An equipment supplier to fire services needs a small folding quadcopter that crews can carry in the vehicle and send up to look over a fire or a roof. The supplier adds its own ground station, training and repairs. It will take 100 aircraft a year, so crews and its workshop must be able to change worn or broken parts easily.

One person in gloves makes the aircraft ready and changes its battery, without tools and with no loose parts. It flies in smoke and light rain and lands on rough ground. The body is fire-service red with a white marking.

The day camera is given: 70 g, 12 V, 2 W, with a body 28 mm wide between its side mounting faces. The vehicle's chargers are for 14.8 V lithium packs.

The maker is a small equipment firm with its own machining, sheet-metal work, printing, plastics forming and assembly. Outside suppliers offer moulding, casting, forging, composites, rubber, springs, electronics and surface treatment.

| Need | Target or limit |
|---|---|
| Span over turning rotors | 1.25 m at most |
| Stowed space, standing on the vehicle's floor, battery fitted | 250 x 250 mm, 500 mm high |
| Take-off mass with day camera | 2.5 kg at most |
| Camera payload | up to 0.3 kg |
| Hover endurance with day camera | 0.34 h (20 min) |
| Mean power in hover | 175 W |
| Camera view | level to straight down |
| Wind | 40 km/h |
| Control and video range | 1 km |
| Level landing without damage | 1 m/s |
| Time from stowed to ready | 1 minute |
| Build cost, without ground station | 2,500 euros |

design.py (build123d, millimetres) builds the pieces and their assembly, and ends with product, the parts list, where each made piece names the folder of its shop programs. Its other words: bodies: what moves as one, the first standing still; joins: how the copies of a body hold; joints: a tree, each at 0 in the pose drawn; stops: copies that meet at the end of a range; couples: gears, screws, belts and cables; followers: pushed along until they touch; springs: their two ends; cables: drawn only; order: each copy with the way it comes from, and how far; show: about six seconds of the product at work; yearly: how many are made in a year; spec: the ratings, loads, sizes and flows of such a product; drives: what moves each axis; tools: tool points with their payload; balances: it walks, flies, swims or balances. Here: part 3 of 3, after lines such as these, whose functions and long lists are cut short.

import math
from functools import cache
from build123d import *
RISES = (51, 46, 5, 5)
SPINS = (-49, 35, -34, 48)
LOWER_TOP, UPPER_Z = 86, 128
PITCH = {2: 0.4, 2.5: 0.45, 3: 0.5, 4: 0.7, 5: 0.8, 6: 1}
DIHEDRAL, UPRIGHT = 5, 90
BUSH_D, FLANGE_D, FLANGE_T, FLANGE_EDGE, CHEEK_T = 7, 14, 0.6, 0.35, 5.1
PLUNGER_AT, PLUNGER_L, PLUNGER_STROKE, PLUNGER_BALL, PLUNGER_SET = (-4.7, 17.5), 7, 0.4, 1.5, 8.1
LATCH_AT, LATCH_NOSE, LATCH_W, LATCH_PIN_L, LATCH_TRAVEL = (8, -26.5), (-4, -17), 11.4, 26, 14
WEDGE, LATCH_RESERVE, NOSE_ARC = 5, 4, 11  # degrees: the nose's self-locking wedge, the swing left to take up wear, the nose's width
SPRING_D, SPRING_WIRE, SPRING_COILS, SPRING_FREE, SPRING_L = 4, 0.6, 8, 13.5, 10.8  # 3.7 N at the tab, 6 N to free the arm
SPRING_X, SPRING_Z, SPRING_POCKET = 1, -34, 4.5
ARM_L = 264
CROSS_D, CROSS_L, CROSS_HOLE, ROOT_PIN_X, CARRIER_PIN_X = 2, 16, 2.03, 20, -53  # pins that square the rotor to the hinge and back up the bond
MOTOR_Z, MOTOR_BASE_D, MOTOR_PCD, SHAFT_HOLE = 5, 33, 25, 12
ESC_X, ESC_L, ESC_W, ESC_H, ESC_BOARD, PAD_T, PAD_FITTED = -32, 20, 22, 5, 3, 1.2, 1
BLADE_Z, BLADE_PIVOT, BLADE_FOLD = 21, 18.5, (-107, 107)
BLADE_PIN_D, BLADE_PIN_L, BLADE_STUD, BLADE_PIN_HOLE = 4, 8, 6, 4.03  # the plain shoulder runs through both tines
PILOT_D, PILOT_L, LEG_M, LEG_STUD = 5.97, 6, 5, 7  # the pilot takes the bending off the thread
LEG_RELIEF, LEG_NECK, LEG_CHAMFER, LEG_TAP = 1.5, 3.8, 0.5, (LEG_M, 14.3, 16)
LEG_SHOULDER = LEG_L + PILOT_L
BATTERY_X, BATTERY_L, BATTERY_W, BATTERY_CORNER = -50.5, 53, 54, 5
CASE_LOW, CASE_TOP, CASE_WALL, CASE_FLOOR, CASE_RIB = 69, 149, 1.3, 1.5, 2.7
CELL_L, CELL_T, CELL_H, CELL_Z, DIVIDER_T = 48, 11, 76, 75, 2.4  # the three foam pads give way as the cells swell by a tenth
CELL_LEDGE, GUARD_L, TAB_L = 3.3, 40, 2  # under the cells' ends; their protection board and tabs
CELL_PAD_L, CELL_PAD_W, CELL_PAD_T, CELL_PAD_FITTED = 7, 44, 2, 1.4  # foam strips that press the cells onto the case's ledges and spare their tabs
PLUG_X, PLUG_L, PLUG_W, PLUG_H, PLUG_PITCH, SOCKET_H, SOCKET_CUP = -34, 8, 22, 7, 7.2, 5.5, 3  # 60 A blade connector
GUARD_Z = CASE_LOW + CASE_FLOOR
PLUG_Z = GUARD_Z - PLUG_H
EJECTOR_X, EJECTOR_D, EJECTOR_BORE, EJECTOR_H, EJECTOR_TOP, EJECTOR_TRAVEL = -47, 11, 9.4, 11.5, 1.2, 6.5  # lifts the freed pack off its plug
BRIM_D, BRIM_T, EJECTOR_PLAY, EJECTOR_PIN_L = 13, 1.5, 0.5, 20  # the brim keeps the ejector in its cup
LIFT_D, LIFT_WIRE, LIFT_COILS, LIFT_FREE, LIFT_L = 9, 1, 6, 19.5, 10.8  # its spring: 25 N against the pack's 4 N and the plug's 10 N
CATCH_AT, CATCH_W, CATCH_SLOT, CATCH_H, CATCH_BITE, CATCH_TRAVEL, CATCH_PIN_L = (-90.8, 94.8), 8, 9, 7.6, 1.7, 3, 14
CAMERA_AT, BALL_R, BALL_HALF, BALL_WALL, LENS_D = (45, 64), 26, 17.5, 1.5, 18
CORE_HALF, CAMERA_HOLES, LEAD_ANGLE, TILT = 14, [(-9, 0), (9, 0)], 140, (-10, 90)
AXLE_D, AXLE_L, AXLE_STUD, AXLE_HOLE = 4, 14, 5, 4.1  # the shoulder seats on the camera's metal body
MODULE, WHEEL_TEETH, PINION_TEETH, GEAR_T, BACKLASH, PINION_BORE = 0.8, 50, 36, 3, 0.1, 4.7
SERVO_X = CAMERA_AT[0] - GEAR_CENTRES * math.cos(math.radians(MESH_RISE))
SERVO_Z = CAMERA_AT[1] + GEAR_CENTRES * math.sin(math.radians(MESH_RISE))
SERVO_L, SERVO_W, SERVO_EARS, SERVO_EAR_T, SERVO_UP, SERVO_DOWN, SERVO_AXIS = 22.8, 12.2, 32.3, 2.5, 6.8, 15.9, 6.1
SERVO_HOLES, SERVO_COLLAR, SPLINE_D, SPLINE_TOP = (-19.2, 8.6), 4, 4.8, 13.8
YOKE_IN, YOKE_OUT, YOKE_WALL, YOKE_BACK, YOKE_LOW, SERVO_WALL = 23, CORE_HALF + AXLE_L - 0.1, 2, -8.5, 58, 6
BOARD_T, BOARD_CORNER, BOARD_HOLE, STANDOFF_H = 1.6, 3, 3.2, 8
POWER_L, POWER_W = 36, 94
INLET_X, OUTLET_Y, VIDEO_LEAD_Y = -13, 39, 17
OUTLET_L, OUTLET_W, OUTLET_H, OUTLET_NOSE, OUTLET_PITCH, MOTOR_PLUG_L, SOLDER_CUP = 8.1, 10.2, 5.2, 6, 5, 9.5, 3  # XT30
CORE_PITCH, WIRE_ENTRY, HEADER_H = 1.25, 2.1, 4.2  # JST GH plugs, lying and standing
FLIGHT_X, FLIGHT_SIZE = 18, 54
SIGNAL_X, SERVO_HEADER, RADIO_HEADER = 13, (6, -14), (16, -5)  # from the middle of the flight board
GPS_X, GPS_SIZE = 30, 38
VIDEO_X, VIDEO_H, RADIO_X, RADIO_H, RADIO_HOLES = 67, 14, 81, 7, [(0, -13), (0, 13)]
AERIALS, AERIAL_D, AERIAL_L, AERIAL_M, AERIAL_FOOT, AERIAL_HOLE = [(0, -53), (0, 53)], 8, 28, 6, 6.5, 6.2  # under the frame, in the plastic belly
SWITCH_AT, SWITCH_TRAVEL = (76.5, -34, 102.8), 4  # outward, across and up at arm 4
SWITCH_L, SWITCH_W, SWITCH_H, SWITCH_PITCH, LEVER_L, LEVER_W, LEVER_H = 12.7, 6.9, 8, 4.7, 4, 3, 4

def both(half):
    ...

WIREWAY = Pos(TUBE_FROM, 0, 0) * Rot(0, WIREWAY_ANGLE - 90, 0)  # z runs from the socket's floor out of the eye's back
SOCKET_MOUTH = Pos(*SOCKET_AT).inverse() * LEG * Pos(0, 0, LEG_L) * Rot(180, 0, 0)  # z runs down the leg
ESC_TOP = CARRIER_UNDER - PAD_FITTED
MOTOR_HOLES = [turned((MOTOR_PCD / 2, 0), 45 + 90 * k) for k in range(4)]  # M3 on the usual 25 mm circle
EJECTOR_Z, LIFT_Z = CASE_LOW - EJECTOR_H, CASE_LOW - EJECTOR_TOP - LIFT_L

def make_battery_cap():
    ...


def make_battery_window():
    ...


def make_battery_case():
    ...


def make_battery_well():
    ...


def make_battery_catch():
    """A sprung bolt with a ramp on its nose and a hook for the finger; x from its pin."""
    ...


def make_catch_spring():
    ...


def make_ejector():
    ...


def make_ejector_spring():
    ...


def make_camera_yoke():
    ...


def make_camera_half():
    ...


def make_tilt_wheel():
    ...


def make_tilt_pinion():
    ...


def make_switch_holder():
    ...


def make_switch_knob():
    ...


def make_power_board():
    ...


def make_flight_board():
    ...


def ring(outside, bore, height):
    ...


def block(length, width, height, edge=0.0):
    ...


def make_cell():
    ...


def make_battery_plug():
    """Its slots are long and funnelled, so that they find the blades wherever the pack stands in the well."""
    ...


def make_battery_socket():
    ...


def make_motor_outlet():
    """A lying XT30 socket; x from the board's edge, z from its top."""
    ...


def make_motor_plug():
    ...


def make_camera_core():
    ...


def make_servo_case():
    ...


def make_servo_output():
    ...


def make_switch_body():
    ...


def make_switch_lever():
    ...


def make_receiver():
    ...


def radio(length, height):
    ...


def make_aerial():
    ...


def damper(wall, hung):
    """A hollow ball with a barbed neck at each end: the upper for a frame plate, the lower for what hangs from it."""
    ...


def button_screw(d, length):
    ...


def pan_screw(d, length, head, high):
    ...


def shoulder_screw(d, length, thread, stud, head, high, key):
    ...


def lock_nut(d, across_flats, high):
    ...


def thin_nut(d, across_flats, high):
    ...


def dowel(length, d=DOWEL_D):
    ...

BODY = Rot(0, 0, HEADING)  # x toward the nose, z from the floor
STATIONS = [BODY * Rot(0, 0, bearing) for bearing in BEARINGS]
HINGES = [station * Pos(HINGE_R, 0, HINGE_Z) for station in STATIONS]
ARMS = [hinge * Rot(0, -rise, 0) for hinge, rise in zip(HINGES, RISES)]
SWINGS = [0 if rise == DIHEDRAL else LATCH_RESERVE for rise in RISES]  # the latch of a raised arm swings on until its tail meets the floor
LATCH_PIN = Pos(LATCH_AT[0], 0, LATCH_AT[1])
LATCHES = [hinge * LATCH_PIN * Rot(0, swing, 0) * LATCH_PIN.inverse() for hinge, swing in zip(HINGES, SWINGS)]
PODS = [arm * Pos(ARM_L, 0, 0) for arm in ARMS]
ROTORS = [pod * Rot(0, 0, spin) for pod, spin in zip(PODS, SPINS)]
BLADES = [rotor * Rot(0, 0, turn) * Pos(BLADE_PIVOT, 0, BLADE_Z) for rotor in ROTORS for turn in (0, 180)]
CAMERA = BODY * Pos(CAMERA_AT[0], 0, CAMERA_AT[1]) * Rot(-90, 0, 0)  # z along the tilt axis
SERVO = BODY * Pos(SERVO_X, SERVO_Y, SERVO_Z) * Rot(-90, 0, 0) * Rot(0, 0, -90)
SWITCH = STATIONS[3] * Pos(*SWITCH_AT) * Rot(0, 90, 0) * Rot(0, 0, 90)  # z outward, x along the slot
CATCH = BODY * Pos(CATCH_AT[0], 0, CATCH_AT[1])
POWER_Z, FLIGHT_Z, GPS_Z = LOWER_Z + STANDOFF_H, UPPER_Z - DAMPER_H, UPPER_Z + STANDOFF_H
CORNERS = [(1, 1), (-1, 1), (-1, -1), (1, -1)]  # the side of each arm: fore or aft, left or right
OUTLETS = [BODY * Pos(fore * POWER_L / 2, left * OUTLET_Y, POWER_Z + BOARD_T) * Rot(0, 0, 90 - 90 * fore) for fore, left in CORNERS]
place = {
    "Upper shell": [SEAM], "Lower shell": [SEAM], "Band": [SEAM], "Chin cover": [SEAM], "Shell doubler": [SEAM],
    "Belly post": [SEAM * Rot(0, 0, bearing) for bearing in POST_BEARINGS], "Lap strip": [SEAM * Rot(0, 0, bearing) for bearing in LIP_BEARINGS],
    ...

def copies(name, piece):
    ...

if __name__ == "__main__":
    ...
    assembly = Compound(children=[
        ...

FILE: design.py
        *copies("Blade screw", shoulder_screw(BLADE_PIN_D, BLADE_PIN_L, 3, BLADE_STUD, 6, 1.8, 2)),  # Blade screw
        *copies("Blade nut", lock_nut(3, 5.5, 4)),  # Blade nut
        *copies("Battery well", make_battery_well()),  # Battery well
        *copies("Well screw", button_screw(3, 8)),  # Well screw
        *copies("Brace screw", pan_screw(2.9, 9.5, 5.5, 2.4)),  # Brace screw
        *copies("Battery socket", make_battery_socket()),  # Battery socket
        *copies("Battery plug", make_battery_plug()),  # Battery plug
        *copies("Battery catch", make_battery_catch()),  # Battery catch
        *copies("Catch pin", dowel(CATCH_PIN_L)),  # Catch pin
        *copies("Catch spring", make_catch_spring()),  # Catch spring
        *copies("Ejector", make_ejector()),  # Ejector
        *copies("Ejector spring", make_ejector_spring()),  # Ejector spring
        *copies("Ejector pin", dowel(EJECTOR_PIN_L)),  # Ejector pin
        *copies("Battery case", make_battery_case()),  # Battery case
        *copies("Battery cap", make_battery_cap()),  # Battery cap
        *copies("Battery window", make_battery_window()),  # Battery window
        *copies("Protection board", block(GUARD_L, 4 * CELL_T, CELL_Z - TAB_L - GUARD_Z, 2)),  # Protection board
        *copies("Cell", make_cell()),  # Cell
        *copies("Cell divider", block(CELL_L - 2, DIVIDER_T, CELL_H)),  # Cell divider
        *copies("Cell pad", block(CELL_PAD_L, CELL_PAD_W, CELL_PAD_T)),  # Cell pad
        *copies("Camera damper", damper(0.6, YOKE_WALL)),  # Camera damper
        *copies("Board damper", damper(0.4, BOARD_T)),  # Board damper
        *copies("Camera yoke", make_camera_yoke()),  # Camera yoke
        *copies("Camera core", make_camera_core()),  # Camera core
        *copies("Camera half", make_camera_half()),  # Camera half
        *copies("Camera bearing", ring(9, 4, 4)),  # Camera bearing
        *copies("Camera axle", shoulder_screw(AXLE_D, AXLE_L, 3, AXLE_STUD, 7, 3, 2)),  # Camera axle
        *copies("Wheel screw", pan_screw(2, 10, 4, 1.6)),  # Wheel screw
        *copies("Camera screw", pan_screw(2, 8, 4, 1.6)),  # Camera screw
        *copies("Tilt wheel", make_tilt_wheel()),  # Tilt wheel
        *copies("Tilt pinion", make_tilt_pinion()),  # Tilt pinion
        *copies("Servo case", make_servo_case()),  # Servo case
        *copies("Servo output", make_servo_output()),  # Servo output
        *copies("Servo screw", pan_screw(2, 8, 4, 1.6)),  # Servo screw
        *copies("Pinion screw", pan_screw(2, 4, 4, 1.6)),  # Pinion screw
        *copies("Power board", make_power_board()),  # Power board
        *copies("Motor outlet", make_motor_outlet()),  # Motor outlet
        *copies("Motor plug", make_motor_plug()),  # Motor plug
        *copies("Flight board", make_flight_board()),  # Flight board
        *copies("Board screw", button_screw(3, 5)),  # Board screw
        *copies("Satellite receiver", make_receiver()),  # Satellite receiver
        *copies("Data radio", radio(14, RADIO_H)),  # Data radio
        *copies("Video transmitter", radio(26, VIDEO_H)),  # Video transmitter
        *copies("Radio screw", button_screw(2.5, 6)),  # Radio screw
        *copies("Data aerial", make_aerial()),  # Data aerial
        *copies("Video aerial", make_aerial()),  # Video aerial
        *copies("Aerial nut", thin_nut(AERIAL_M, 10, 3)),  # Aerial nut
        *copies("Switch holder", make_switch_holder()),  # Switch holder
        *copies("Holder screw", pan_screw(2.2, 6.5, 4.2, 1.8)),  # Holder screw
        *copies("Switch body", make_switch_body()),  # Switch body
        *copies("Switch lever", make_switch_lever()),  # Switch lever
        *copies("Switch knob", make_switch_knob()),  # Switch knob
    ])


def named(*names):
    return [f"{name}-{k + 1}" for name in names for k in range(len(place[name]))]


def share(name, arm, of=4):
    """The copies of a piece that belong to one of the arms."""
    count = len(place[name]) // of
    return named(name)[arm * count:(arm + 1) * count]


def at(copy):
    name, _, number = copy.rpartition("-")
    return place[name][int(number) - 1]


def point(frame, x=0, y=0, z=0):
    return [round(v, 4) for v in (frame * Pos(x, y, z)).position]


def way(frame, x=0, y=0, z=1):
    return [round(v, 6) for v in ((frame * Pos(x, y, z)).position - frame.position).normalized()]


def put(names, frame, direction=(0, 0, 1), travel=25, **more):
    return {"put": names.split(", ") if isinstance(names, str) else names, "from": way(frame, *direction), "travel": travel, **more}


def drive(names, travel=14, sign=1):
    """Screws and pins come down their own axes; those that lie parallel share a step."""
    steps = {}
    for copy in names:
        steps.setdefault(tuple(round(v, 4) + 0 for v in way(at(copy), z=sign)), []).append(copy)
    return [put(some, at(some[0]), (0, 0, sign), travel) for some in steps.values()]


def made(name, material, finish, **more):
    return {name: {"folder": name.lower().replace(" ", "_"), "material": material, "finish": finish, **more}}


def bought(names, what, finish=None, **more):
    return {name: {"bought": what, **({"finish": finish} if finish else {}), **more} for name in names.split(", ")}


def thread(d, start, end, male=False):
    return {"male": male, "d": d, "pitch": PITCH[d], "from": list(start), "to": list(end)}


def tapping(d, pitch, start, end):
    return {"male": True, "d": d, "pitch": -pitch, "from": [0, 0, -start], "to": [0, 0, -end]}


RED, BLACK, ANODISED, BRIGHT, BLACKENED = "#c8280c plastic", "black plastic", "black anodised", "stainless steel", "blackened steel"
MOTOR = "brushless outrunner motor 40 x 24, stator 35 x 8, 290 KV, 0.35 ohm, 11 A, for a 4 mm shaft through its base"
SERVO_NAME = "hobby servo micro 13 g, metal gears, 0.18 N m"
PLUNGER, SWITCH_NAME = "ball plunger M3 x 7, slot, stainless, reinforced spring, 5 to 7 N", "slide switch SPDT, 12.7 x 6.9, 4 mm travel, lever 4"
BLADE_NAME = "folding propeller blade 17.4 x 9.4, woven carbon, 6 mm eye, in pairs balanced to 0.02 g"
AERIAL_THREADS = [thread(AERIAL_M, (0, 0, 0), (0, 0, AERIAL_FOOT), True)]
RADIO_THREADS = [thread(2.5, (x, y, 0), (x, y, 5.5)) for x, y in RADIO_HOLES]
pieces = {
    **made("Upper shell", "ASA", RED), **made("Lower shell", "ASA", RED), **made("Band", "ASA", "white plastic"), **made("Chin cover", "ASA", "white plastic"),
    **made("Belly post", "ASA", BLACK), **made("Lap strip", "ASA", BLACK), **made("Shell doubler", "ASA", BLACK),
    **made("Lower plate", "aluminium 6061-T6", ANODISED), **made("Upper plate", "aluminium 6061-T6", ANODISED),
    **made("Clevis", "aluminium 7075-T6", ANODISED), **made("Hinge bush", "acetal (POM)", BLACK),
    **made("Arm root", "aluminium 7075-T6", ANODISED), **made("Arm latch", "aluminium 7075-T6", ANODISED),
    **made("Latch tab", "ASA", BLACK), **made("Latch spring", "stainless steel 304", BRIGHT),
    **made("Leg socket", "aluminium 6061-T6", ANODISED, threads=[thread(LEG_M, point(SOCKET_MOUTH, z=-PILOT_L), point(SOCKET_MOUTH, z=-LEG_TAP[1]))]),
    **made("Leg", "aluminium 7075-T6", ANODISED, threads=[thread(LEG_M, (0, 0, LEG_SHOULDER + LEG_RELIEF), (0, 0, LEG_SHOULDER + LEG_STUD), True)]),
    **made("Motor carrier", "aluminium 6061-T6", ANODISED), **made("Pod", "ASA", BLACK),
    **made("Shaft collar", "brass C360", "brass"), **made("Rotor hub", "aluminium 7075-T6", ANODISED),
    **made("Rotor shaft", "stainless steel 420", "ground steel"), **made("Blade bush", "acetal (POM)", BLACK),
    **made("Catch spring", "stainless steel 304", BRIGHT), **made("Ejector spring", "stainless steel 304", BRIGHT), **made("Ejector", "acetal (POM)", BLACK),
    **made("Battery well", "ASA", BLACK), **made("Battery catch", "ASA", BLACK), **made("Battery case", "ASA", BLACK),
    **made("Battery cap", "ASA", BLACK), **made("Battery window", "PC", "clear"),
    **made("Camera yoke", "ASA", BLACK), **made("Camera half", "ASA", "dark grey plastic"),
    **made("Tilt wheel", "acetal (POM)", "white plastic"), **made("Tilt pinion", "acetal (POM)", "white plastic"),
    **made("Switch holder", "ASA", BLACK), **made("Switch knob", "ASA", BLACK),
    **made("Power board", "FR4", "black"), **made("Flight board", "FR4", "black"),
    **bought("Clockwise blade", f"{BLADE_NAME}, clockwise", "#2c2c29 plastic", material="carbon fibre", grams=13),
    **bought("Anticlockwise blade", f"{BLADE_NAME}, anticlockwise", "#2c2c29 plastic", material="carbon fibre", grams=13),
    **bought("Arm tube", "carbon fibre tube 14 x 12 x 202, unidirectional, 120 GPa, both ends cross-drilled in line", BLACK, material="carbon fibre", grams=12.5),
    **bought("Wire sleeve", "PVC sleeve 6.2 x 5.2 x 16, as a grommet", BLACK, material="PVC", grams=0.2),
    **bought("Foot", "rubber end cap for 6 mm rod", "black rubber", material="rubber", grams=0.6),
    **bought("Motor base", MOTOR, ANODISED, material="aluminium 7075", grams=10, threads=[thread(3, (x, y, 0), (x, y, -4)) for x, y in MOTOR_HOLES]),
    **bought("Motor windings", MOTOR, "copper", material="copper on silicon steel", grams=32),
    **bought("Motor bearing", MOTOR, "steel", material="bearing steel", grams=1),
    **bought("Motor bell", MOTOR, "grey anodised", material="aluminium and steel", grams=23.5),
    **bought("Speed controller", "brushless speed controller 20 A, 4S, 20 x 22, current limit set to 10.5 A", "dark green plastic", material="FR4", grams=5),
    **bought("Thermal pad", "self-adhesive thermal pad 1.2 mm", "light blue rubber", material="silicone", grams=0.7),
    **bought("Cell", "lithium polymer pouch cell 3.7 V 4.8 Ah 10 C, 11 x 48 x 76", "white plastic", material="lithium polymer", grams=90),
    **bought("Cell divider", "double-sided soft foam tape 2.4 mm", "black rubber", material="foam", grams=0.7),
    **bought("Cell pad", "self-adhesive firm polyurethane foam strip 7 x 44 x 2, 0.2 MPa at 30 %", "black rubber", material="foam", grams=0.2),
    **bought("Protection board", "4S protection and balancing board 50 A with thermistor and 60 A fuse", "green plastic", material="FR4", grams=11),
    **bought("Battery plug", "battery blade connector 60 A, 4 blades, keyed, 10 N to unplug, female, for a board", BLACK, material="PA6", grams=3.5),
    **bought("Battery socket", "battery blade connector 60 A, 4 blades, keyed, male, with lying solder cups", BLACK, material="PA6", grams=3.5),
    **bought("Motor outlet", "XT30PW board socket, female, 30 A", "yellow plastic", material="PA6", grams=1.2),

    **bought("Motor plug", "XT30 plug, male, 30 A", "yellow plastic", material="PA6", grams=0.9),
    **bought("Camera core", "day camera module with lens, 12 V 2 W", ANODISED, material="aluminium and glass", grams=70,
             threads=[thread(d, (x, y, side * CORE_HALF), (x, y, side * (CORE_HALF - 5.5))) for side in both(1)
                      for (x, y), d in (((0, 0), 3), *[(hole, 2) for hole in CAMERA_HOLES])]),
    **bought("Servo case", SERVO_NAME, BLACK, material="pa6, glass-filled", grams=12.7),
    **bought("Servo output", SERVO_NAME, "brass", material="brass", grams=0.7, threads=[thread(2, (0, 0, SPLINE_TOP), (0, 0, SPLINE_TOP - 4.5))]),
    **bought("Satellite receiver", "satellite receiver with compass and patch aerial, 5 V 0.3 W", "beige plastic", material="FR4", grams=20),
    **bought("Data radio", "data radio 868 MHz with U.FL socket, 5 V 0.5 W", "zinc steel", material="FR4", grams=10, threads=RADIO_THREADS),
    **bought("Video transmitter", "video transmitter 2.4 GHz with recorder and U.FL socket, 12 V 3 W", "grey anodised", material="aluminium", grams=32, threads=RADIO_THREADS),
    **bought("Data aerial", "helical stub aerial 868 MHz, 8 x 28, M6 foot, with coax lead", BLACK, material="brass and plastic", grams=4, threads=AERIAL_THREADS),
    **bought("Video aerial", "quarter-wave stub aerial 2.4 GHz, 8 x 28, M6 foot, with coax lead", BLACK, material="brass and plastic", grams=4, threads=AERIAL_THREADS),
    **bought("Camera damper", "hollow push-through gimbal damping ball 10 x 10, 0.4 N/mm", "black rubber", material="silicone", grams=0.4),
    **bought("Board damper", "hollow push-through damping ball 10 x 10, extra soft, 0.08 N/mm", "light blue rubber", material="silicone", grams=0.3),
    **bought("Switch body", SWITCH_NAME, "zinc steel", material="zinc steel", grams=1.5), **bought("Switch lever", SWITCH_NAME, BLACK, material="pom", grams=0.3),
    **bought("Plunger body", PLUNGER, BRIGHT, material="stainless steel", grams=0.3, threads=[thread(3, (0, 0, -PLUNGER_L), (0, 0, 0), True)]),
    **bought("Plunger ball", PLUNGER, BRIGHT, material="hardened steel", grams=0.02),
    **bought("Pivot screw", "shoulder screw 5 x 30, M4, stainless", BRIGHT, material="stainless steel", grams=7, threads=[thread(4, (0, 0, 0), (0, 0, -8), True)]),
    **bought("Camera axle", "shoulder screw 4 x 14, M3, stainless", BRIGHT, material="stainless steel", grams=2.4, threads=[thread(3, (0, 0, 0), (0, 0, -AXLE_STUD), True)]),
    **bought("Blade screw", "low-head shoulder screw 4 x 8, M3, stainless", BRIGHT, material="stainless steel", grams=1.4,
             threads=[thread(3, (0, 0, 0), (0, 0, -BLADE_STUD), True)]),
    **bought("Disc spring", "disc spring DIN 2093 B, 10 x 5.2 x 0.4, 209 N", BRIGHT, material="stainless spring steel", grams=0.18, flexible=True),
    **bought("Hub pin", "slotted spring pin ISO 8752 1.5 x 14, heavy duty, 1.58 kN", BLACKENED, material="spring steel", grams=0.12, flexible=True),
    **bought("Camera bearing", "BEARING 684"), **bought("Clinch nut", "CLINCH M3"), **bought("Standoff", "STANDOFF M3x8"),
    **bought("Stop pin", "hardened dowel pin 3 m6 x 10, stainless C1, ISO 8734", "ground steel", material="hardened stainless steel, 50 HRC", grams=0.55),
    **bought("Latch pin", "hardened dowel pin 3 m6 x 26, stainless C1, ISO 8734", "ground steel", material="hardened stainless steel, 50 HRC", grams=1.4),
    **bought("Pivot washer", "shim ring 5 x 10 x 0.5, steel, DIN 988", "steel", material="steel", grams=0.23),
    **bought("Catch pin", "ISO2338 3x14"), **bought("Ejector pin", "ISO2338 3x20"), **bought("Tube pin", "ISO2338 2x16", BLACKENED),
    **bought("Nut washer", "ISO7089 M5"), **bought("Aerial nut", "ISO4035 M6"),
    **bought("Shaft clip", "DIN6799 3.2"), **bought("Pivot nut", "ISO10511 M4"), **bought("Blade nut", "ISO10511 M3", BLACKENED),
    **bought("Flat screw", "ISO7045 M2x6", BRIGHT), **bought("Wheel screw", "ISO7045 M2x10"), **bought("Camera screw", "ISO7045 M2x8"), **bought("Pinion screw", "ISO7045 M2x4"),
    **bought("Belly screw", "ISO7380 M3x6"), **bought("Well screw", "ISO7380 M3x8"), **bought("Board screw", "ISO7380 M3x5"),
    **bought("Clevis screw", "ISO7380 M2.5x8"), **bought("Socket screw", "ISO7380 M2.5x10"),
    **bought("Deck screw, Radio screw", "ISO7380 M2.5x6"), **bought("Pod screw", "ISO7380 M2.5x6", BLACKENED), **bought("Tab screw", "ISO4762 M2.5x5", BRIGHT),
    **bought("Motor screw", "ISO10642 M3x8", BLACKENED), **bought("Collar screw", "ISO4026 M3x3"), **bought("Hub screw", "ISO4026 M3x6"),
    **bought("Holder screw", "TAPPING 2.2x6.5"), **bought("Brace screw", "TAPPING 2.9x9.5"),
    **bought("Boss screw", "countersunk tapping screw ISO 7050 2.2 x 9.5", BLACKENED, material="steel", grams=0.25, threads=[tapping(2.2, 0.8, 1, 9.5)]),
    **bought("Servo screw", "pan head screw for plastics 2 x 8", "zinc steel", material="steel", grams=0.25, threads=[tapping(2, 0.8, 0, 8)]),
}

BLADE_NAMES = [copy for pair in zip(*[[share(hand, k, 2) for k in (0, 1)] for hand in ("Clockwise blade", "Anticlockwise blade")]) for two in pair for copy in two]
FOLD_RANGES = [[DIHEDRAL - rise, UPRIGHT - rise] for rise in RISES]
LATCH_OPEN = [LATCH_TRAVEL + swing for swing in SWINGS]
bodies, joins, joints, stops, followers, springs, drives = {"frame": ["Lower plate-1"]}, [], [], [], [], [], []


def joint(name, kind, on, moves, frame, axis, **more):
    joints.append({"name": name, "type": kind, "on": on, "moves": moves, "at": point(frame), "axis": way(frame, *axis), **more})


def stop(name, value, *between):
    stops.append({"joint": name, "at": value, "between": list(between)})


def stowed(i):
    """Before an arm goes up, its hub is turned across it and both blades are laid along it."""
    hand = -1 if i % 2 == 0 else 1
    return {f"rotor {i + 1}": 90 - SPINS[i], f"blade {2 * i + 1}": 90 * hand, f"blade {2 * i + 2}": -90 * hand}


for i in range(4):
    n, hinge = i + 1, HINGES[i]
    arm, rotor, latch, clevis, root, hub = f"arm {n}", f"rotor {n}", f"latch {n}", f"Clevis-{n}", f"Arm root-{n}", f"Rotor hub-{n}"
    bodies[arm] = [c for name in ("Arm root", "Wire sleeve", "Arm tube", "Tube pin", "Motor carrier", "Pod", "Pod screw", "Boss screw", "Thermal pad",
                                  "Speed controller", "Motor base", "Motor windings", "Motor bearing", "Motor screw") for c in share(name, i)]
    bodies[rotor] = [c for name in ("Motor bell", "Rotor shaft", "Shaft clip", "Shaft collar", "Collar screw", "Rotor hub", "Hub pin", "Hub screw",
                                    "Blade screw", "Blade nut") for c in share(name, i)]
    bodies[latch] = [f"Arm latch-{n}", f"Latch tab-{n}", f"Tab screw-{n}"]
    joins += [[c, clevis, how] for name, how in (("Hinge bush", "press"), ("Stop pin", "glue"), ("Latch pin", "glue")) for c in share(name, i)]
    joins += [[f"Wire sleeve-{n}", root, "glue"], [f"Arm tube-{n}", root, "glue"], [f"Arm tube-{n}", f"Motor carrier-{n}", "glue"], [f"Foot-{n}", f"Leg-{n}", "glue"],
              [f"Thermal pad-{n}", f"Motor carrier-{n}", "glue"], [f"Speed controller-{n}", f"Thermal pad-{n}", "glue"],
              [f"Motor outlet-{n}", "Power board-1", "solder"]]
    joins += [[pin, socket, "glue"] for pin, socket in zip(share("Tube pin", i), (root, f"Motor carrier-{n}"))]
    joins += [[f"Rotor shaft-{n}", f"Motor bell-{n}", "press"], [f"Shaft clip-{n}", f"Rotor shaft-{n}", "snap"],
              [f"Hub pin-{n}", hub, "press"], [f"Hub pin-{n}", f"Rotor shaft-{n}", "press"]]
    joins.append([f"Motor plug-{n}", f"Motor outlet-{n}", "press"])  # it holds by its sprung contacts and pulls out by hand
    joint(latch, "hinge", "frame", latch, hinge * LATCH_PIN, (0, -1, 0), range=[0, LATCH_OPEN[i]])
    stop(latch, 0, f"Arm latch-{n}", clevis if SWINGS[i] else root)
    stop(latch, LATCH_OPEN[i], f"Arm latch-{n}", clevis)
    springs.append({"copy": f"Latch spring-{n}", "from": ["frame", point(hinge, SPRING_X, 0, SPRING_Z)],
                    "to": [latch, point(LATCHES[i], SPRING_X, 0, SPRING_Z + SPRING_L)]})
    # The nut sets 0.33 N m of friction. That holds an arm which is raised 45 degrees or more; a lower one (0.44 N m) sinks into its latch by itself.
    # Only the latch can carry thrust: an arm that is not latched lifts at 2.9 N, before the aircraft leaves the ground.
    joint(f"fold {n}", "hinge", "frame", arm, hinge, (0, -1, 0), range=FOLD_RANGES[i],
          after={latch: LATCH_OPEN[i], **stowed(i)}, holds_by=[share("Hinge bush", i)[1], root])
    stop(f"fold {n}", FOLD_RANGES[i][0], root, share("Stop pin", i)[0])  # both pins share the load
    stop(f"fold {n}", FOLD_RANGES[i][1], root, "Upper plate-1")
    for ball in share("Plunger ball", i):
        name = ball.replace("Plunger ball-", "plunger ")
        bodies[name] = [ball]
        joint(name, "slide", "frame", name, at(ball), (0, 0, -1), range=[0, PLUNGER_STROKE])
        followers.append({"joint": name, "between": [ball, root], "toward": -1})
    joint(rotor, "hinge", arm, rotor, PODS[i], (0, 0, 1))
    # Hover: 2,050 rpm, 0.14 N m and 5.1 N a rotor, 4.6 A at 8.7 V. Full throttle: 3,100 rpm, 0.33 N m and 11.7 N, 10.5 A at 14.4 V.
    drives.append({"joint": rotor, "by": [f"Motor base-{n}", f"Motor bell-{n}"], "rated": 0.2, "peak": 0.33, "speed": 3100 * 6, "brake": False})
    for k in (2 * i, 2 * i + 1):
        name = f"blade {k + 1}"
        bodies[name] = [BLADE_NAMES[k], *share("Blade bush", k, 8)]
        joins += [[bush, BLADE_NAMES[k], "press"] for bush in share("Blade bush", k, 8)]
        joint(name, "hinge", rotor, name, BLADES[k], (0, 0, -1 if i % 2 == 0 else 1), range=list(BLADE_FOLD),
              after={latch: LATCH_OPEN[i], f"fold {n}": FOLD_RANGES[i][0]}, holds_by=[share("Blade bush", k, 8)[1], hub])
        for end in BLADE_FOLD:
            stop(name, end, BLADE_NAMES[k], hub)

bodies["camera"] = named("Camera core", "Camera half", "Camera axle", "Wheel screw", "Camera screw", "Tilt wheel")
bodies["servo"] = named("Servo output", "Tilt pinion", "Pinion screw")
bodies["battery"] = named("Battery case", "Battery cap", "Battery window", "Battery plug", "Protection board", "Cell", "Cell divider", "Cell pad")
bodies["catch"], bodies["ejector"], bodies["switch"] = named("Battery catch"), named("Ejector"), named("Switch lever", "Switch knob")
joint("camera tilt", "hinge", "frame", "camera", CAMERA, (0, 0, 1), range=list(TILT))
joint("servo", "hinge", "frame", "servo", SERVO, (0, 0, 1))
joint("catch", "slide", "frame", "catch", CATCH, (-1, 0, 0), range=[0, CATCH_TRAVEL])
joint("battery", "slide", "frame", "battery", BODY * Pos(BATTERY_X, 0, CASE_TOP), (0, 0, 1), range=[0, 95], after={"catch": CATCH_TRAVEL}, comes_out=True,
      holds_by=["Battery catch-1", "Battery case-1"])
EJECTOR_RANGE = [LIFT_Z - EJECTOR_Z, EJECTOR_TRAVEL]
joint("ejector", "slide", "frame", "ejector", at("Ejector-1"), (0, 0, 1), range=EJECTOR_RANGE)
followers.append({"joint": "ejector", "between": ["Ejector-1", "Battery case-1"], "toward": 1})
joint("arming switch", "slide", "frame", "switch", SWITCH, (1, 0, 0), range=[0, SWITCH_TRAVEL])
stop("catch", 0, "Battery catch-1", "Catch pin-1")
stop("catch", CATCH_TRAVEL, "Battery catch-1", "Catch pin-1")
stop("ejector", EJECTOR_RANGE[0], "Ejector-1", "Ejector pin-1")
stop("ejector", EJECTOR_RANGE[1], "Ejector-1", "Battery well-1")
stop("battery", 0, "Battery case-1", "Battery well-1")
springs += [{"copy": copy, "from": ["frame", point(at(copy))], "to": [body, point(at(copy), z=length)]}
            for copy, body, length in (("Catch spring-1", "catch", SPRING_L), ("Ejector spring-1", "ejector", LIFT_L))]
drives.append({"joint": "camera tilt", "by": ["Servo case-1", "Servo output-1"], "rated": 0.08, "peak": 0.24, "speed": 300, "brake": False})
joins += [[c, "Lower plate-1", "press"] for c in named("Clinch nut") + named("Standoff")[:4]] + [[c, "Upper plate-1", "press"] for c in named("Standoff")[4:]]
joins += [[c, "Protection board-1", "solder"] for c in named("Cell", "Battery plug")] + [[c, "Camera yoke-1", "glue"] for c in named("Camera bearing")]
joins += [[f"{a}-1", f"{b}-1", how] for a, b, how in (
    ("Band", "Upper shell", "glue"), ("Shell doubler", "Upper shell", "glue"), ("Chin cover", "Lower shell", "glue"), ("Battery cap", "Battery case", "glue"),
    ("Battery plug", "Battery case", "glue"), ("Protection board", "Battery case", "glue"), ("Battery socket", "Battery well", "glue"), ("Catch pin", "Battery well", "glue"),
    ("Ejector pin", "Battery well", "glue"), ("Tilt pinion", "Servo output", "press"), ("Switch body", "Switch holder", "glue"))]
joins += [[c, "Battery cap-1", "glue"] for c in named("Battery window", "Cell pad")] + [[c, "Lower shell-1", "glue"] for c in named("Belly post", "Lap strip")]
joins += [[f"Cell-{k + side}", f"Cell divider-{k}", "glue"] for k in (1, 2, 3) for side in (0, 1)]
joins += [[c, f"{piece}-1", "snap"] for name, *ends in (("Camera damper", "Lower plate", "Camera yoke"), ("Board damper", "Upper plate", "Flight board"))
          for c in named(name) for piece in ends]

# ---------------------------------------------------------------- order of assembly

X, Y, Z, BACK, RIGHT, BELOW = (1, 0, 0), (0, 1, 0), (0, 0, 1), (-1, 0, 0), (0, -1, 0), (0, 0, -1)


def group(name, steps, frame, direction, travel, **more):
    return [{"group": name, "steps": steps}, put(f"@{name}", frame, direction, travel, **more)]


def hinge_steps(i):
    n, hinge = i + 1, HINGES[i]
    bushes = [{"put": [c], "path": [[CHEEK_T * v for v in way(at(c), z=-1)], [0, 0, 35]]} for c in share("Hinge bush", i)]
    latch = group(f"latch {n}", [{"put": [f"Arm latch-{n}"]}, put(f"Latch tab-{n}", LATCHES[i], Z, 10), *drive([f"Tab screw-{n}"])], hinge, Z, 60)
    steps = [{"put": [f"Clevis-{n}"]}, put(f"Latch spring-{n}", hinge, Z, 60), *latch, *drive([f"Latch pin-{n}"], 30), *bushes]
    return group(f"hinge {n}", steps, hinge, Z, 20)


def arm_steps(i):
    n, pod, hinge = i + 1, PODS[i], HINGES[i]
    motor = [{"put": [c for name in ("Motor base", "Motor windings", "Motor bearing", "Motor bell") for c in share(name, i)]},
             put(f"Rotor shaft-{n}", pod, Z, 30), put(f"Shaft clip-{n}", ROTORS[i], BACK, 10), put(f"Shaft collar-{n}", pod, Z, 30), *drive([f"Collar screw-{n}"])]
    steps = [{"put": [f"Motor carrier-{n}"]}, put(f"Arm tube-{n}", pod, BACK, 25), put(f"Arm root-{n}", pod, BACK, 28),
             *drive(share("Tube pin", i), 22), *drive([f"Wire sleeve-{n}"], 20),
             put(f"Thermal pad-{n}", pod, BELOW), put(f"Speed controller-{n}", pod, BELOW), *group(f"motor {n}", motor, pod, BELOW, 45),
             *drive(share("Motor screw", i)), put(f"Pod-{n}", pod, BELOW, 35), *drive(share("Pod screw", i) + share("Boss screw", i))]
    stack = [put(c, hinge, Y, 14) for name in ("Pivot washer", "Disc spring", "Nut washer", "Pivot nut") for c in share(name, i)]
    return [*group(f"arm {n}", steps, hinge, Z, 45), *drive([f"Pivot screw-{n}"], 40), *stack, *drive(share("Stop pin", i)),
            *[put([body, ball], at(body), BELOW, 10) for body, ball in zip(share("Plunger body", i), share("Plunger ball", i))]]


def rotor_steps(i):
    # Once pinned, each rotor is run on its own motor and trimmed to 1 g mm with tape on the hub and under the lighter blade
    steps = [{"put": [f"Rotor hub-{i + 1}"]}]
    for k in (2 * i, 2 * i + 1):
        steps += [*group(f"blade {k + 1}", [{"put": [BLADE_NAMES[k]]}, *drive(share("Blade bush", k, 8), 6, -1)], BLADES[k], X, 14),
                  *drive([f"Blade screw-{k + 1}"]), *drive([f"Blade nut-{k + 1}"], 8)]
    return [*group(f"rotor {i + 1}", steps, PODS[i], Z, 20), *drive([f"Hub pin-{i + 1}"], 18), *drive([f"Hub screw-{i + 1}"])]


order = [
    {"put": ["Lower plate-1"]}, *drive(named("Clinch nut")), *drive(named("Standoff")[:4], sign=-1),
    put(named("Data aerial", "Video aerial"), BODY, BELOW, 10), *drive(named("Aerial nut")),
    *[step for i in range(4) for step in hinge_steps(i)], *drive(named("Clevis screw")),
    put(named("Leg socket"), BODY, BELOW), *drive(named("Socket screw")),
    put(named("Camera damper"), BODY, BELOW, 10),
    *[step for i in range(4) for step in arm_steps(i)],
    *group("well", [{"put": ["Battery well-1"]}, put("Battery socket-1", BODY, Z, 90),
                    put("Ejector-1", BODY, BELOW), put("Ejector spring-1", BODY, BELOW), *drive(["Ejector pin-1"]),
                    *group("catch", [{"put": ["Battery catch-1"]}, put("Catch spring-1", BODY)], BODY, BACK, 25), *drive(["Catch pin-1"], 18)], BODY, Z, 85), *drive(named("Well screw")),
    *group("power", [{"put": ["Power board-1"]}, put(named("Motor outlet"), BODY)], BODY, Z, 55), *drive(named("Board screw")[:4]),
    *[{"put": [copy], "path": [[7 * v for v in way(at(copy), *X)], [0, 0, 40]]} for copy in named("Motor plug")],
    put("Data radio-1", BODY, Z, 55), *drive(named("Radio screw")[:2]),
    *group("switch", [{"put": ["Switch holder-1"]}, put("Switch body-1, Switch lever-1", SWITCH, Z, 15), put("Switch knob-1", SWITCH, Z, 8)], STATIONS[3], X, 30),
    *drive(named("Holder screw")),
    *group("deck", [{"put": ["Upper plate-1"]}, *drive(named("Standoff")[4:], sign=-1), put(named("Board damper"), BODY, BELOW, 10),
                    put("Flight board-1", BODY, BELOW), put("Video transmitter-1", BODY, BELOW), *drive(named("Radio screw")[2:]),
                    put("Satellite receiver-1", BODY), *drive(named("Board screw")[4:])], BODY, Z, 45), *drive(named("Deck screw", "Brace screw")),
    *group("camera mount", [
        {"put": ["Camera yoke-1"]}, *drive(named("Camera bearing"), 8),
        *group("servo", [{"put": ["Servo case-1", "Servo output-1"]}, put("Tilt pinion-1", SERVO)], BODY, X, 85),
        *drive(named("Servo screw"), 8), *drive(["Pinion screw-1"]),
        *group("camera", [{"put": ["Camera core-1"]}, *drive(named("Camera half"), 25), put("Tilt wheel-1", CAMERA), *drive(named("Wheel screw", "Camera screw"))], BODY, X, 60),
        *drive(named("Camera axle"), 20)], BODY, BELOW, 50),
    *group("belly", [{"put": ["Lower shell-1"]}, put("Chin cover-1", BODY, (1, 0, -1)), put(named("Belly post"), BODY, Z, 50),
                     *[put(copy, at(copy), BACK, 20) for copy in named("Lap strip")]], BODY, BELOW, 60), *drive(named("Belly screw"), 40),
    *[step for i in range(4) for step in (put(f"Leg-{i + 1}", at(f"Leg-{i + 1}"), BELOW, 30), put(f"Foot-{i + 1}", at(f"Leg-{i + 1}"), BELOW, 15))],
    *group("crown", [{"put": ["Upper shell-1"]}, put("Band-1", BODY, (1, 0, 1)), put("Shell doubler-1", BODY, BELOW, 55)], BODY, Z, 60), *drive(named("Flat screw"), 8),
    *[step for i in range(4) for step in rotor_steps(i)],
    *group("battery", [
        {"put": ["Battery case-1"]},  # the plug is soldered to the board while both its faces are open
        *group("cells", [{"put": ["Protection board-1"]}, put("Battery plug-1", BODY, BELOW), put("Cell-1", BODY),
                         *[put(copy, BODY, Y, 45) for k in (1, 2, 3) for copy in (f"Cell divider-{k}", f"Cell-{k + 1}")]], BODY, Z, 90),
        *group("cap", [{"put": ["Battery cap-1"]}, put(named("Cell pad"), BODY, BELOW)], BODY, Z, 50), put(named("Battery window"), BODY)], BODY, Z, 95,
        aside={"Battery catch-1": [CATCH_TRAVEL * v for v in way(BODY, *BACK)]}),
]

# ---------------------------------------------------------------- wiring


def lead(d, colour, *stations):
    """Each station is a body, a frame, a point in that frame and the heading there."""
    return {"d": d, "finish": f"{colour} rubber", "through": [[body, point(frame, *p), way(frame, *heading)] for body, frame, p, heading in stations]}


def ribbon(colours, *stations):
    """Thin cores side by side along y."""
    cores = colours.split()
    return [lead(1.1, colour, *[(body, frame * Pos(0, (k - (len(cores) - 1) / 2) * CORE_PITCH, 0), p, heading) for body, frame, p, heading in stations])
            for k, colour in enumerate(cores)]


def inside(*stations):
    return [("frame", BODY, p, heading) for p, heading in stations]


def through_arm(i, y, z, spread):
    """Up behind the hinge with slack for the fold, in at the eye's back, and along the tube, over its pins, to the speed controller."""
    arm, eye = f"arm {i + 1}", ARMS[i] * WIREWAY
    slack = (RISES[i] - DIHEDRAL) / (UPRIGHT - DIHEDRAL)  # the loop grows as the arm goes up
    return [("frame", HINGES[i], (-18 - z - 7 * slack, y, -4 - 4 * slack), Z), (arm, eye, (z, y, 22), BELOW), (arm, eye, (z, y, 11), BELOW),
            *[(arm, ARMS[i], (x, y, z + OVER_PINS), X) for x in (ROOT_PIN_X, ARM_L + CARRIER_PIN_X)], (arm, PODS[i], (ESC_X - ESC_L / 2, spread, ESC_LEAD_Z), X)]


def arm_leads(i):
    fore, left = CORNERS[i]
    power = [lead(2.2, colour, ("frame", OUTLETS[i], (MOTOR_PLUG_L + SOLDER_CUP, side * OUTLET_PITCH / 2, OUTLET_H / 2), X), *through_arm(i, 1.2 * side, -0.7, 2.5 * side))
             for side, colour in zip(both(1), ("red", "black"))]
    signal = lead(1.4, "white", *inside(((FLIGHT_X + fore * SIGNAL_X, left * FLIGHT_SIZE / 2, FLIGHT_ENTRY), (0, left, 0))), *through_arm(i, 0, 1.2, 0))
    phases = [lead(1.6, "blue", *[(f"arm {i + 1}", PODS[i], (x, y, ESC_LEAD_Z), X) for x in (ESC_X + ESC_L / 2, -MOTOR_BASE_D / 2)]) for y in (-2.5, 0, 2.5)]
    return [*power, signal, *phases]


ESC_LEAD_Z, OVER_PINS = ESC_TOP - 2.4, 3
POWER_ENTRY, FLIGHT_ENTRY = POWER_Z + BOARD_T + WIRE_ENTRY, FLIGHT_Z - BOARD_T - WIRE_ENTRY
HEADER_Z, VIDEO_UNDER, COAX_Z = FLIGHT_Z - BOARD_T - HEADER_H, UPPER_Z - VIDEO_H, LOWER_TOP + 3.8

# Battery rail: 14.8 V from four cells (48 A) through their 50 A protection board, its 60 A fuse and the blade connector, on two 12 AWG leads.
#   Hover takes 12 A and full throttle 43 A. The motors are wound so that a fresh pack drives no more than 47 A even with no current limit.
# Motor rail: the battery rail behind the shunt and the arming transistors. The arming switch cuts it, and pulling the battery cuts everything.
#   Each of its four XT30 outlets feeds a 20 A speed controller, which limits itself to 10.5 A, by two 18 AWG leads; three phase leads go on to the motor.
#   The flight board gives each controller its speed by a signal pair; the controllers stop when that signal ends. No brakes, no encoders.
# 5 V rail: step-down converter on the power board, 1.5 A. The link cable takes it to the flight board, with the current and voltage readings.
#   The flight board passes it on, with their signals, to the satellite receiver, the data radio and the tilt servo (own driver and potentiometer).
#   It steers the servo from its gyroscopes, so that the camera keeps its pitch as the aircraft leans.
# 3.3 V rail: regulator on the flight board, 0.2 A, for the processor, gyroscopes, accelerometers and barometer.
# 12 V rail: step-down converter on the power board, 0.5 A, to the video transmitter, whose cable feeds the camera and takes its video signal.
# Aerials: a coax lead from each radio to its stub under the lower plate, which is the ground plane of both.
cables = [
    *[lead(3.5, colour, *inside(((PLUG_X + PLUG_L / 2 + SOCKET_CUP, y, PLUG_Z - SOCKET_H / 2), X), ((INLET_X, y, PLUG_Z + 11), Z), ((INLET_X, y, POWER_Z), Z)))
      for y, colour in zip(both(PLUG_PITCH / 2), ("black", "red"))],
    *[cable for i in range(4) for cable in arm_leads(i)],
    lead(2.4, "grey", *inside(((0, POWER_W / 2, POWER_ENTRY), Y), ((8, 58, 106), (0.5, 0, 1)), ((FLIGHT_X, 42, FLIGHT_ENTRY), RIGHT),
                              ((FLIGHT_X, FLIGHT_SIZE / 2, FLIGHT_ENTRY), RIGHT))),  # link: four cores in one sheath
    *[lead(1.1, colour, ("frame", SWITCH, (x, 0, -3.2), BELOW), *inside(((side * CORE_PITCH / 2, -POWER_W / 2, POWER_ENTRY), Y)))  # arming switch
      for side, x, colour in zip(both(1), (0, SWITCH_PITCH), ("red", "black"))],
    *ribbon("red black", *inside(((POWER_L / 2, VIDEO_LEAD_Y, POWER_ENTRY), X), ((45, 9, 104), X), ((VIDEO_X - 8, 8, VIDEO_UNDER), Z))),  # 12 V
    *ribbon("red white green blue yellow black", *inside(((FLIGHT_X - FLIGHT_SIZE / 2, 0, FLIGHT_ENTRY), BACK), ((-16, 0, 124), Z), ((-8, 0, GPS_Z - 2), X),
                                                         ((GPS_X - 8, 0, GPS_Z - 1.5), X))),  # satellite receiver
    *ribbon("black green white red", *inside(((FLIGHT_X + RADIO_HEADER[0], RADIO_HEADER[1], HEADER_Z), BELOW), ((55, RADIO_HEADER[1], 105), X),
                                             ((RADIO_X, RADIO_HEADER[1], LOWER_TOP + RADIO_H), BELOW))),  # data radio
    *ribbon("brown red orange", *inside(((FLIGHT_X + SERVO_HEADER[0], SERVO_HEADER[1], HEADER_Z), BELOW), ((22, -11, 92), (-0.3, 0.2, -1)),
                                        ((SERVO_X, -6, SERVO_Z + SERVO_AXIS), BELOW))),  # servo
    *ribbon("red yellow black", *[("camera", BODY * Pos(CAMERA_AT[0], 0, CAMERA_AT[1]) * Rot(0, 90 - LEAD_ANGLE, 0), (0, 0, r), Z) for r in (CORE_HALF + 4.5, BALL_R)],
            *inside(((40, 0, 104), X), ((VIDEO_X - 8, 0, VIDEO_UNDER), Z))),  # camera
    *[lead(1.1, "black", *inside(((AERIAL_M / 2, y, COAX_Z), X), ((24, 0.85 * y, COAX_Z), (1, -y / 53, 0)), ((48, 0.52 * y, COAX_Z), (1, -y / 200, 0)), end))
      for (_, y), end in zip(AERIALS, (((RADIO_X, -18, COAX_Z), Y), ((VIDEO_X + 6, 12, VIDEO_UNDER), Z)))],  # aerials
]

UNFOLD = {f"fold {n}": FOLD_RANGES[n - 1][0] for n in (1, 2)}


def spun(turns):
    return {f"rotor {n}": 360 * turns * (-1) ** n for n in (1, 2, 3, 4)}


product = {
    "name": "Folding fire-service quadcopter",
    "yearly": 100,
    "pieces": pieces, "bodies": bodies, "joins": joins, "joints": joints, "stops": stops, "followers": followers, "springs": springs,
    "couples": [{"follows": "servo", "drive": "camera tilt", "ratio": -WHEEL_TEETH / PINION_TEETH, "between": ["Tilt pinion-1", "Tilt wheel-1"]}],
    "drives": drives,
    "tools": [{"on": "Camera core-1", "at": point(CAMERA), "payload_kg": 0.3}],  # the camera is the payload, and is balanced on its tilt axis
    "balances": True,
    "cables": cables,
    "order": order,
    "show": [{"move": {f"latch {n}": LATCH_OPEN[n - 1] for n in (1, 2)}, "seconds": 0.3}, {"move": UNFOLD, "seconds": 1.5},
             {"move": {"latch 1": LATCH_RESERVE, "latch 2": LATCH_RESERVE, "arming switch": SWITCH_TRAVEL}, "seconds": 0.4},
             {"move": {**spun(1), "camera tilt": TILT[0]}, "seconds": 1}, {"move": {**spun(4), "camera tilt": TILT[1]}, "seconds": 1.6, "steady": True},
             {"move": {**spun(7), "camera tilt": 30}, "seconds": 1.6, "steady": True}],
    "spec": {"grams": 1900, "volts": 14.8, "watts": 175, "run_hours": 0.34},
}
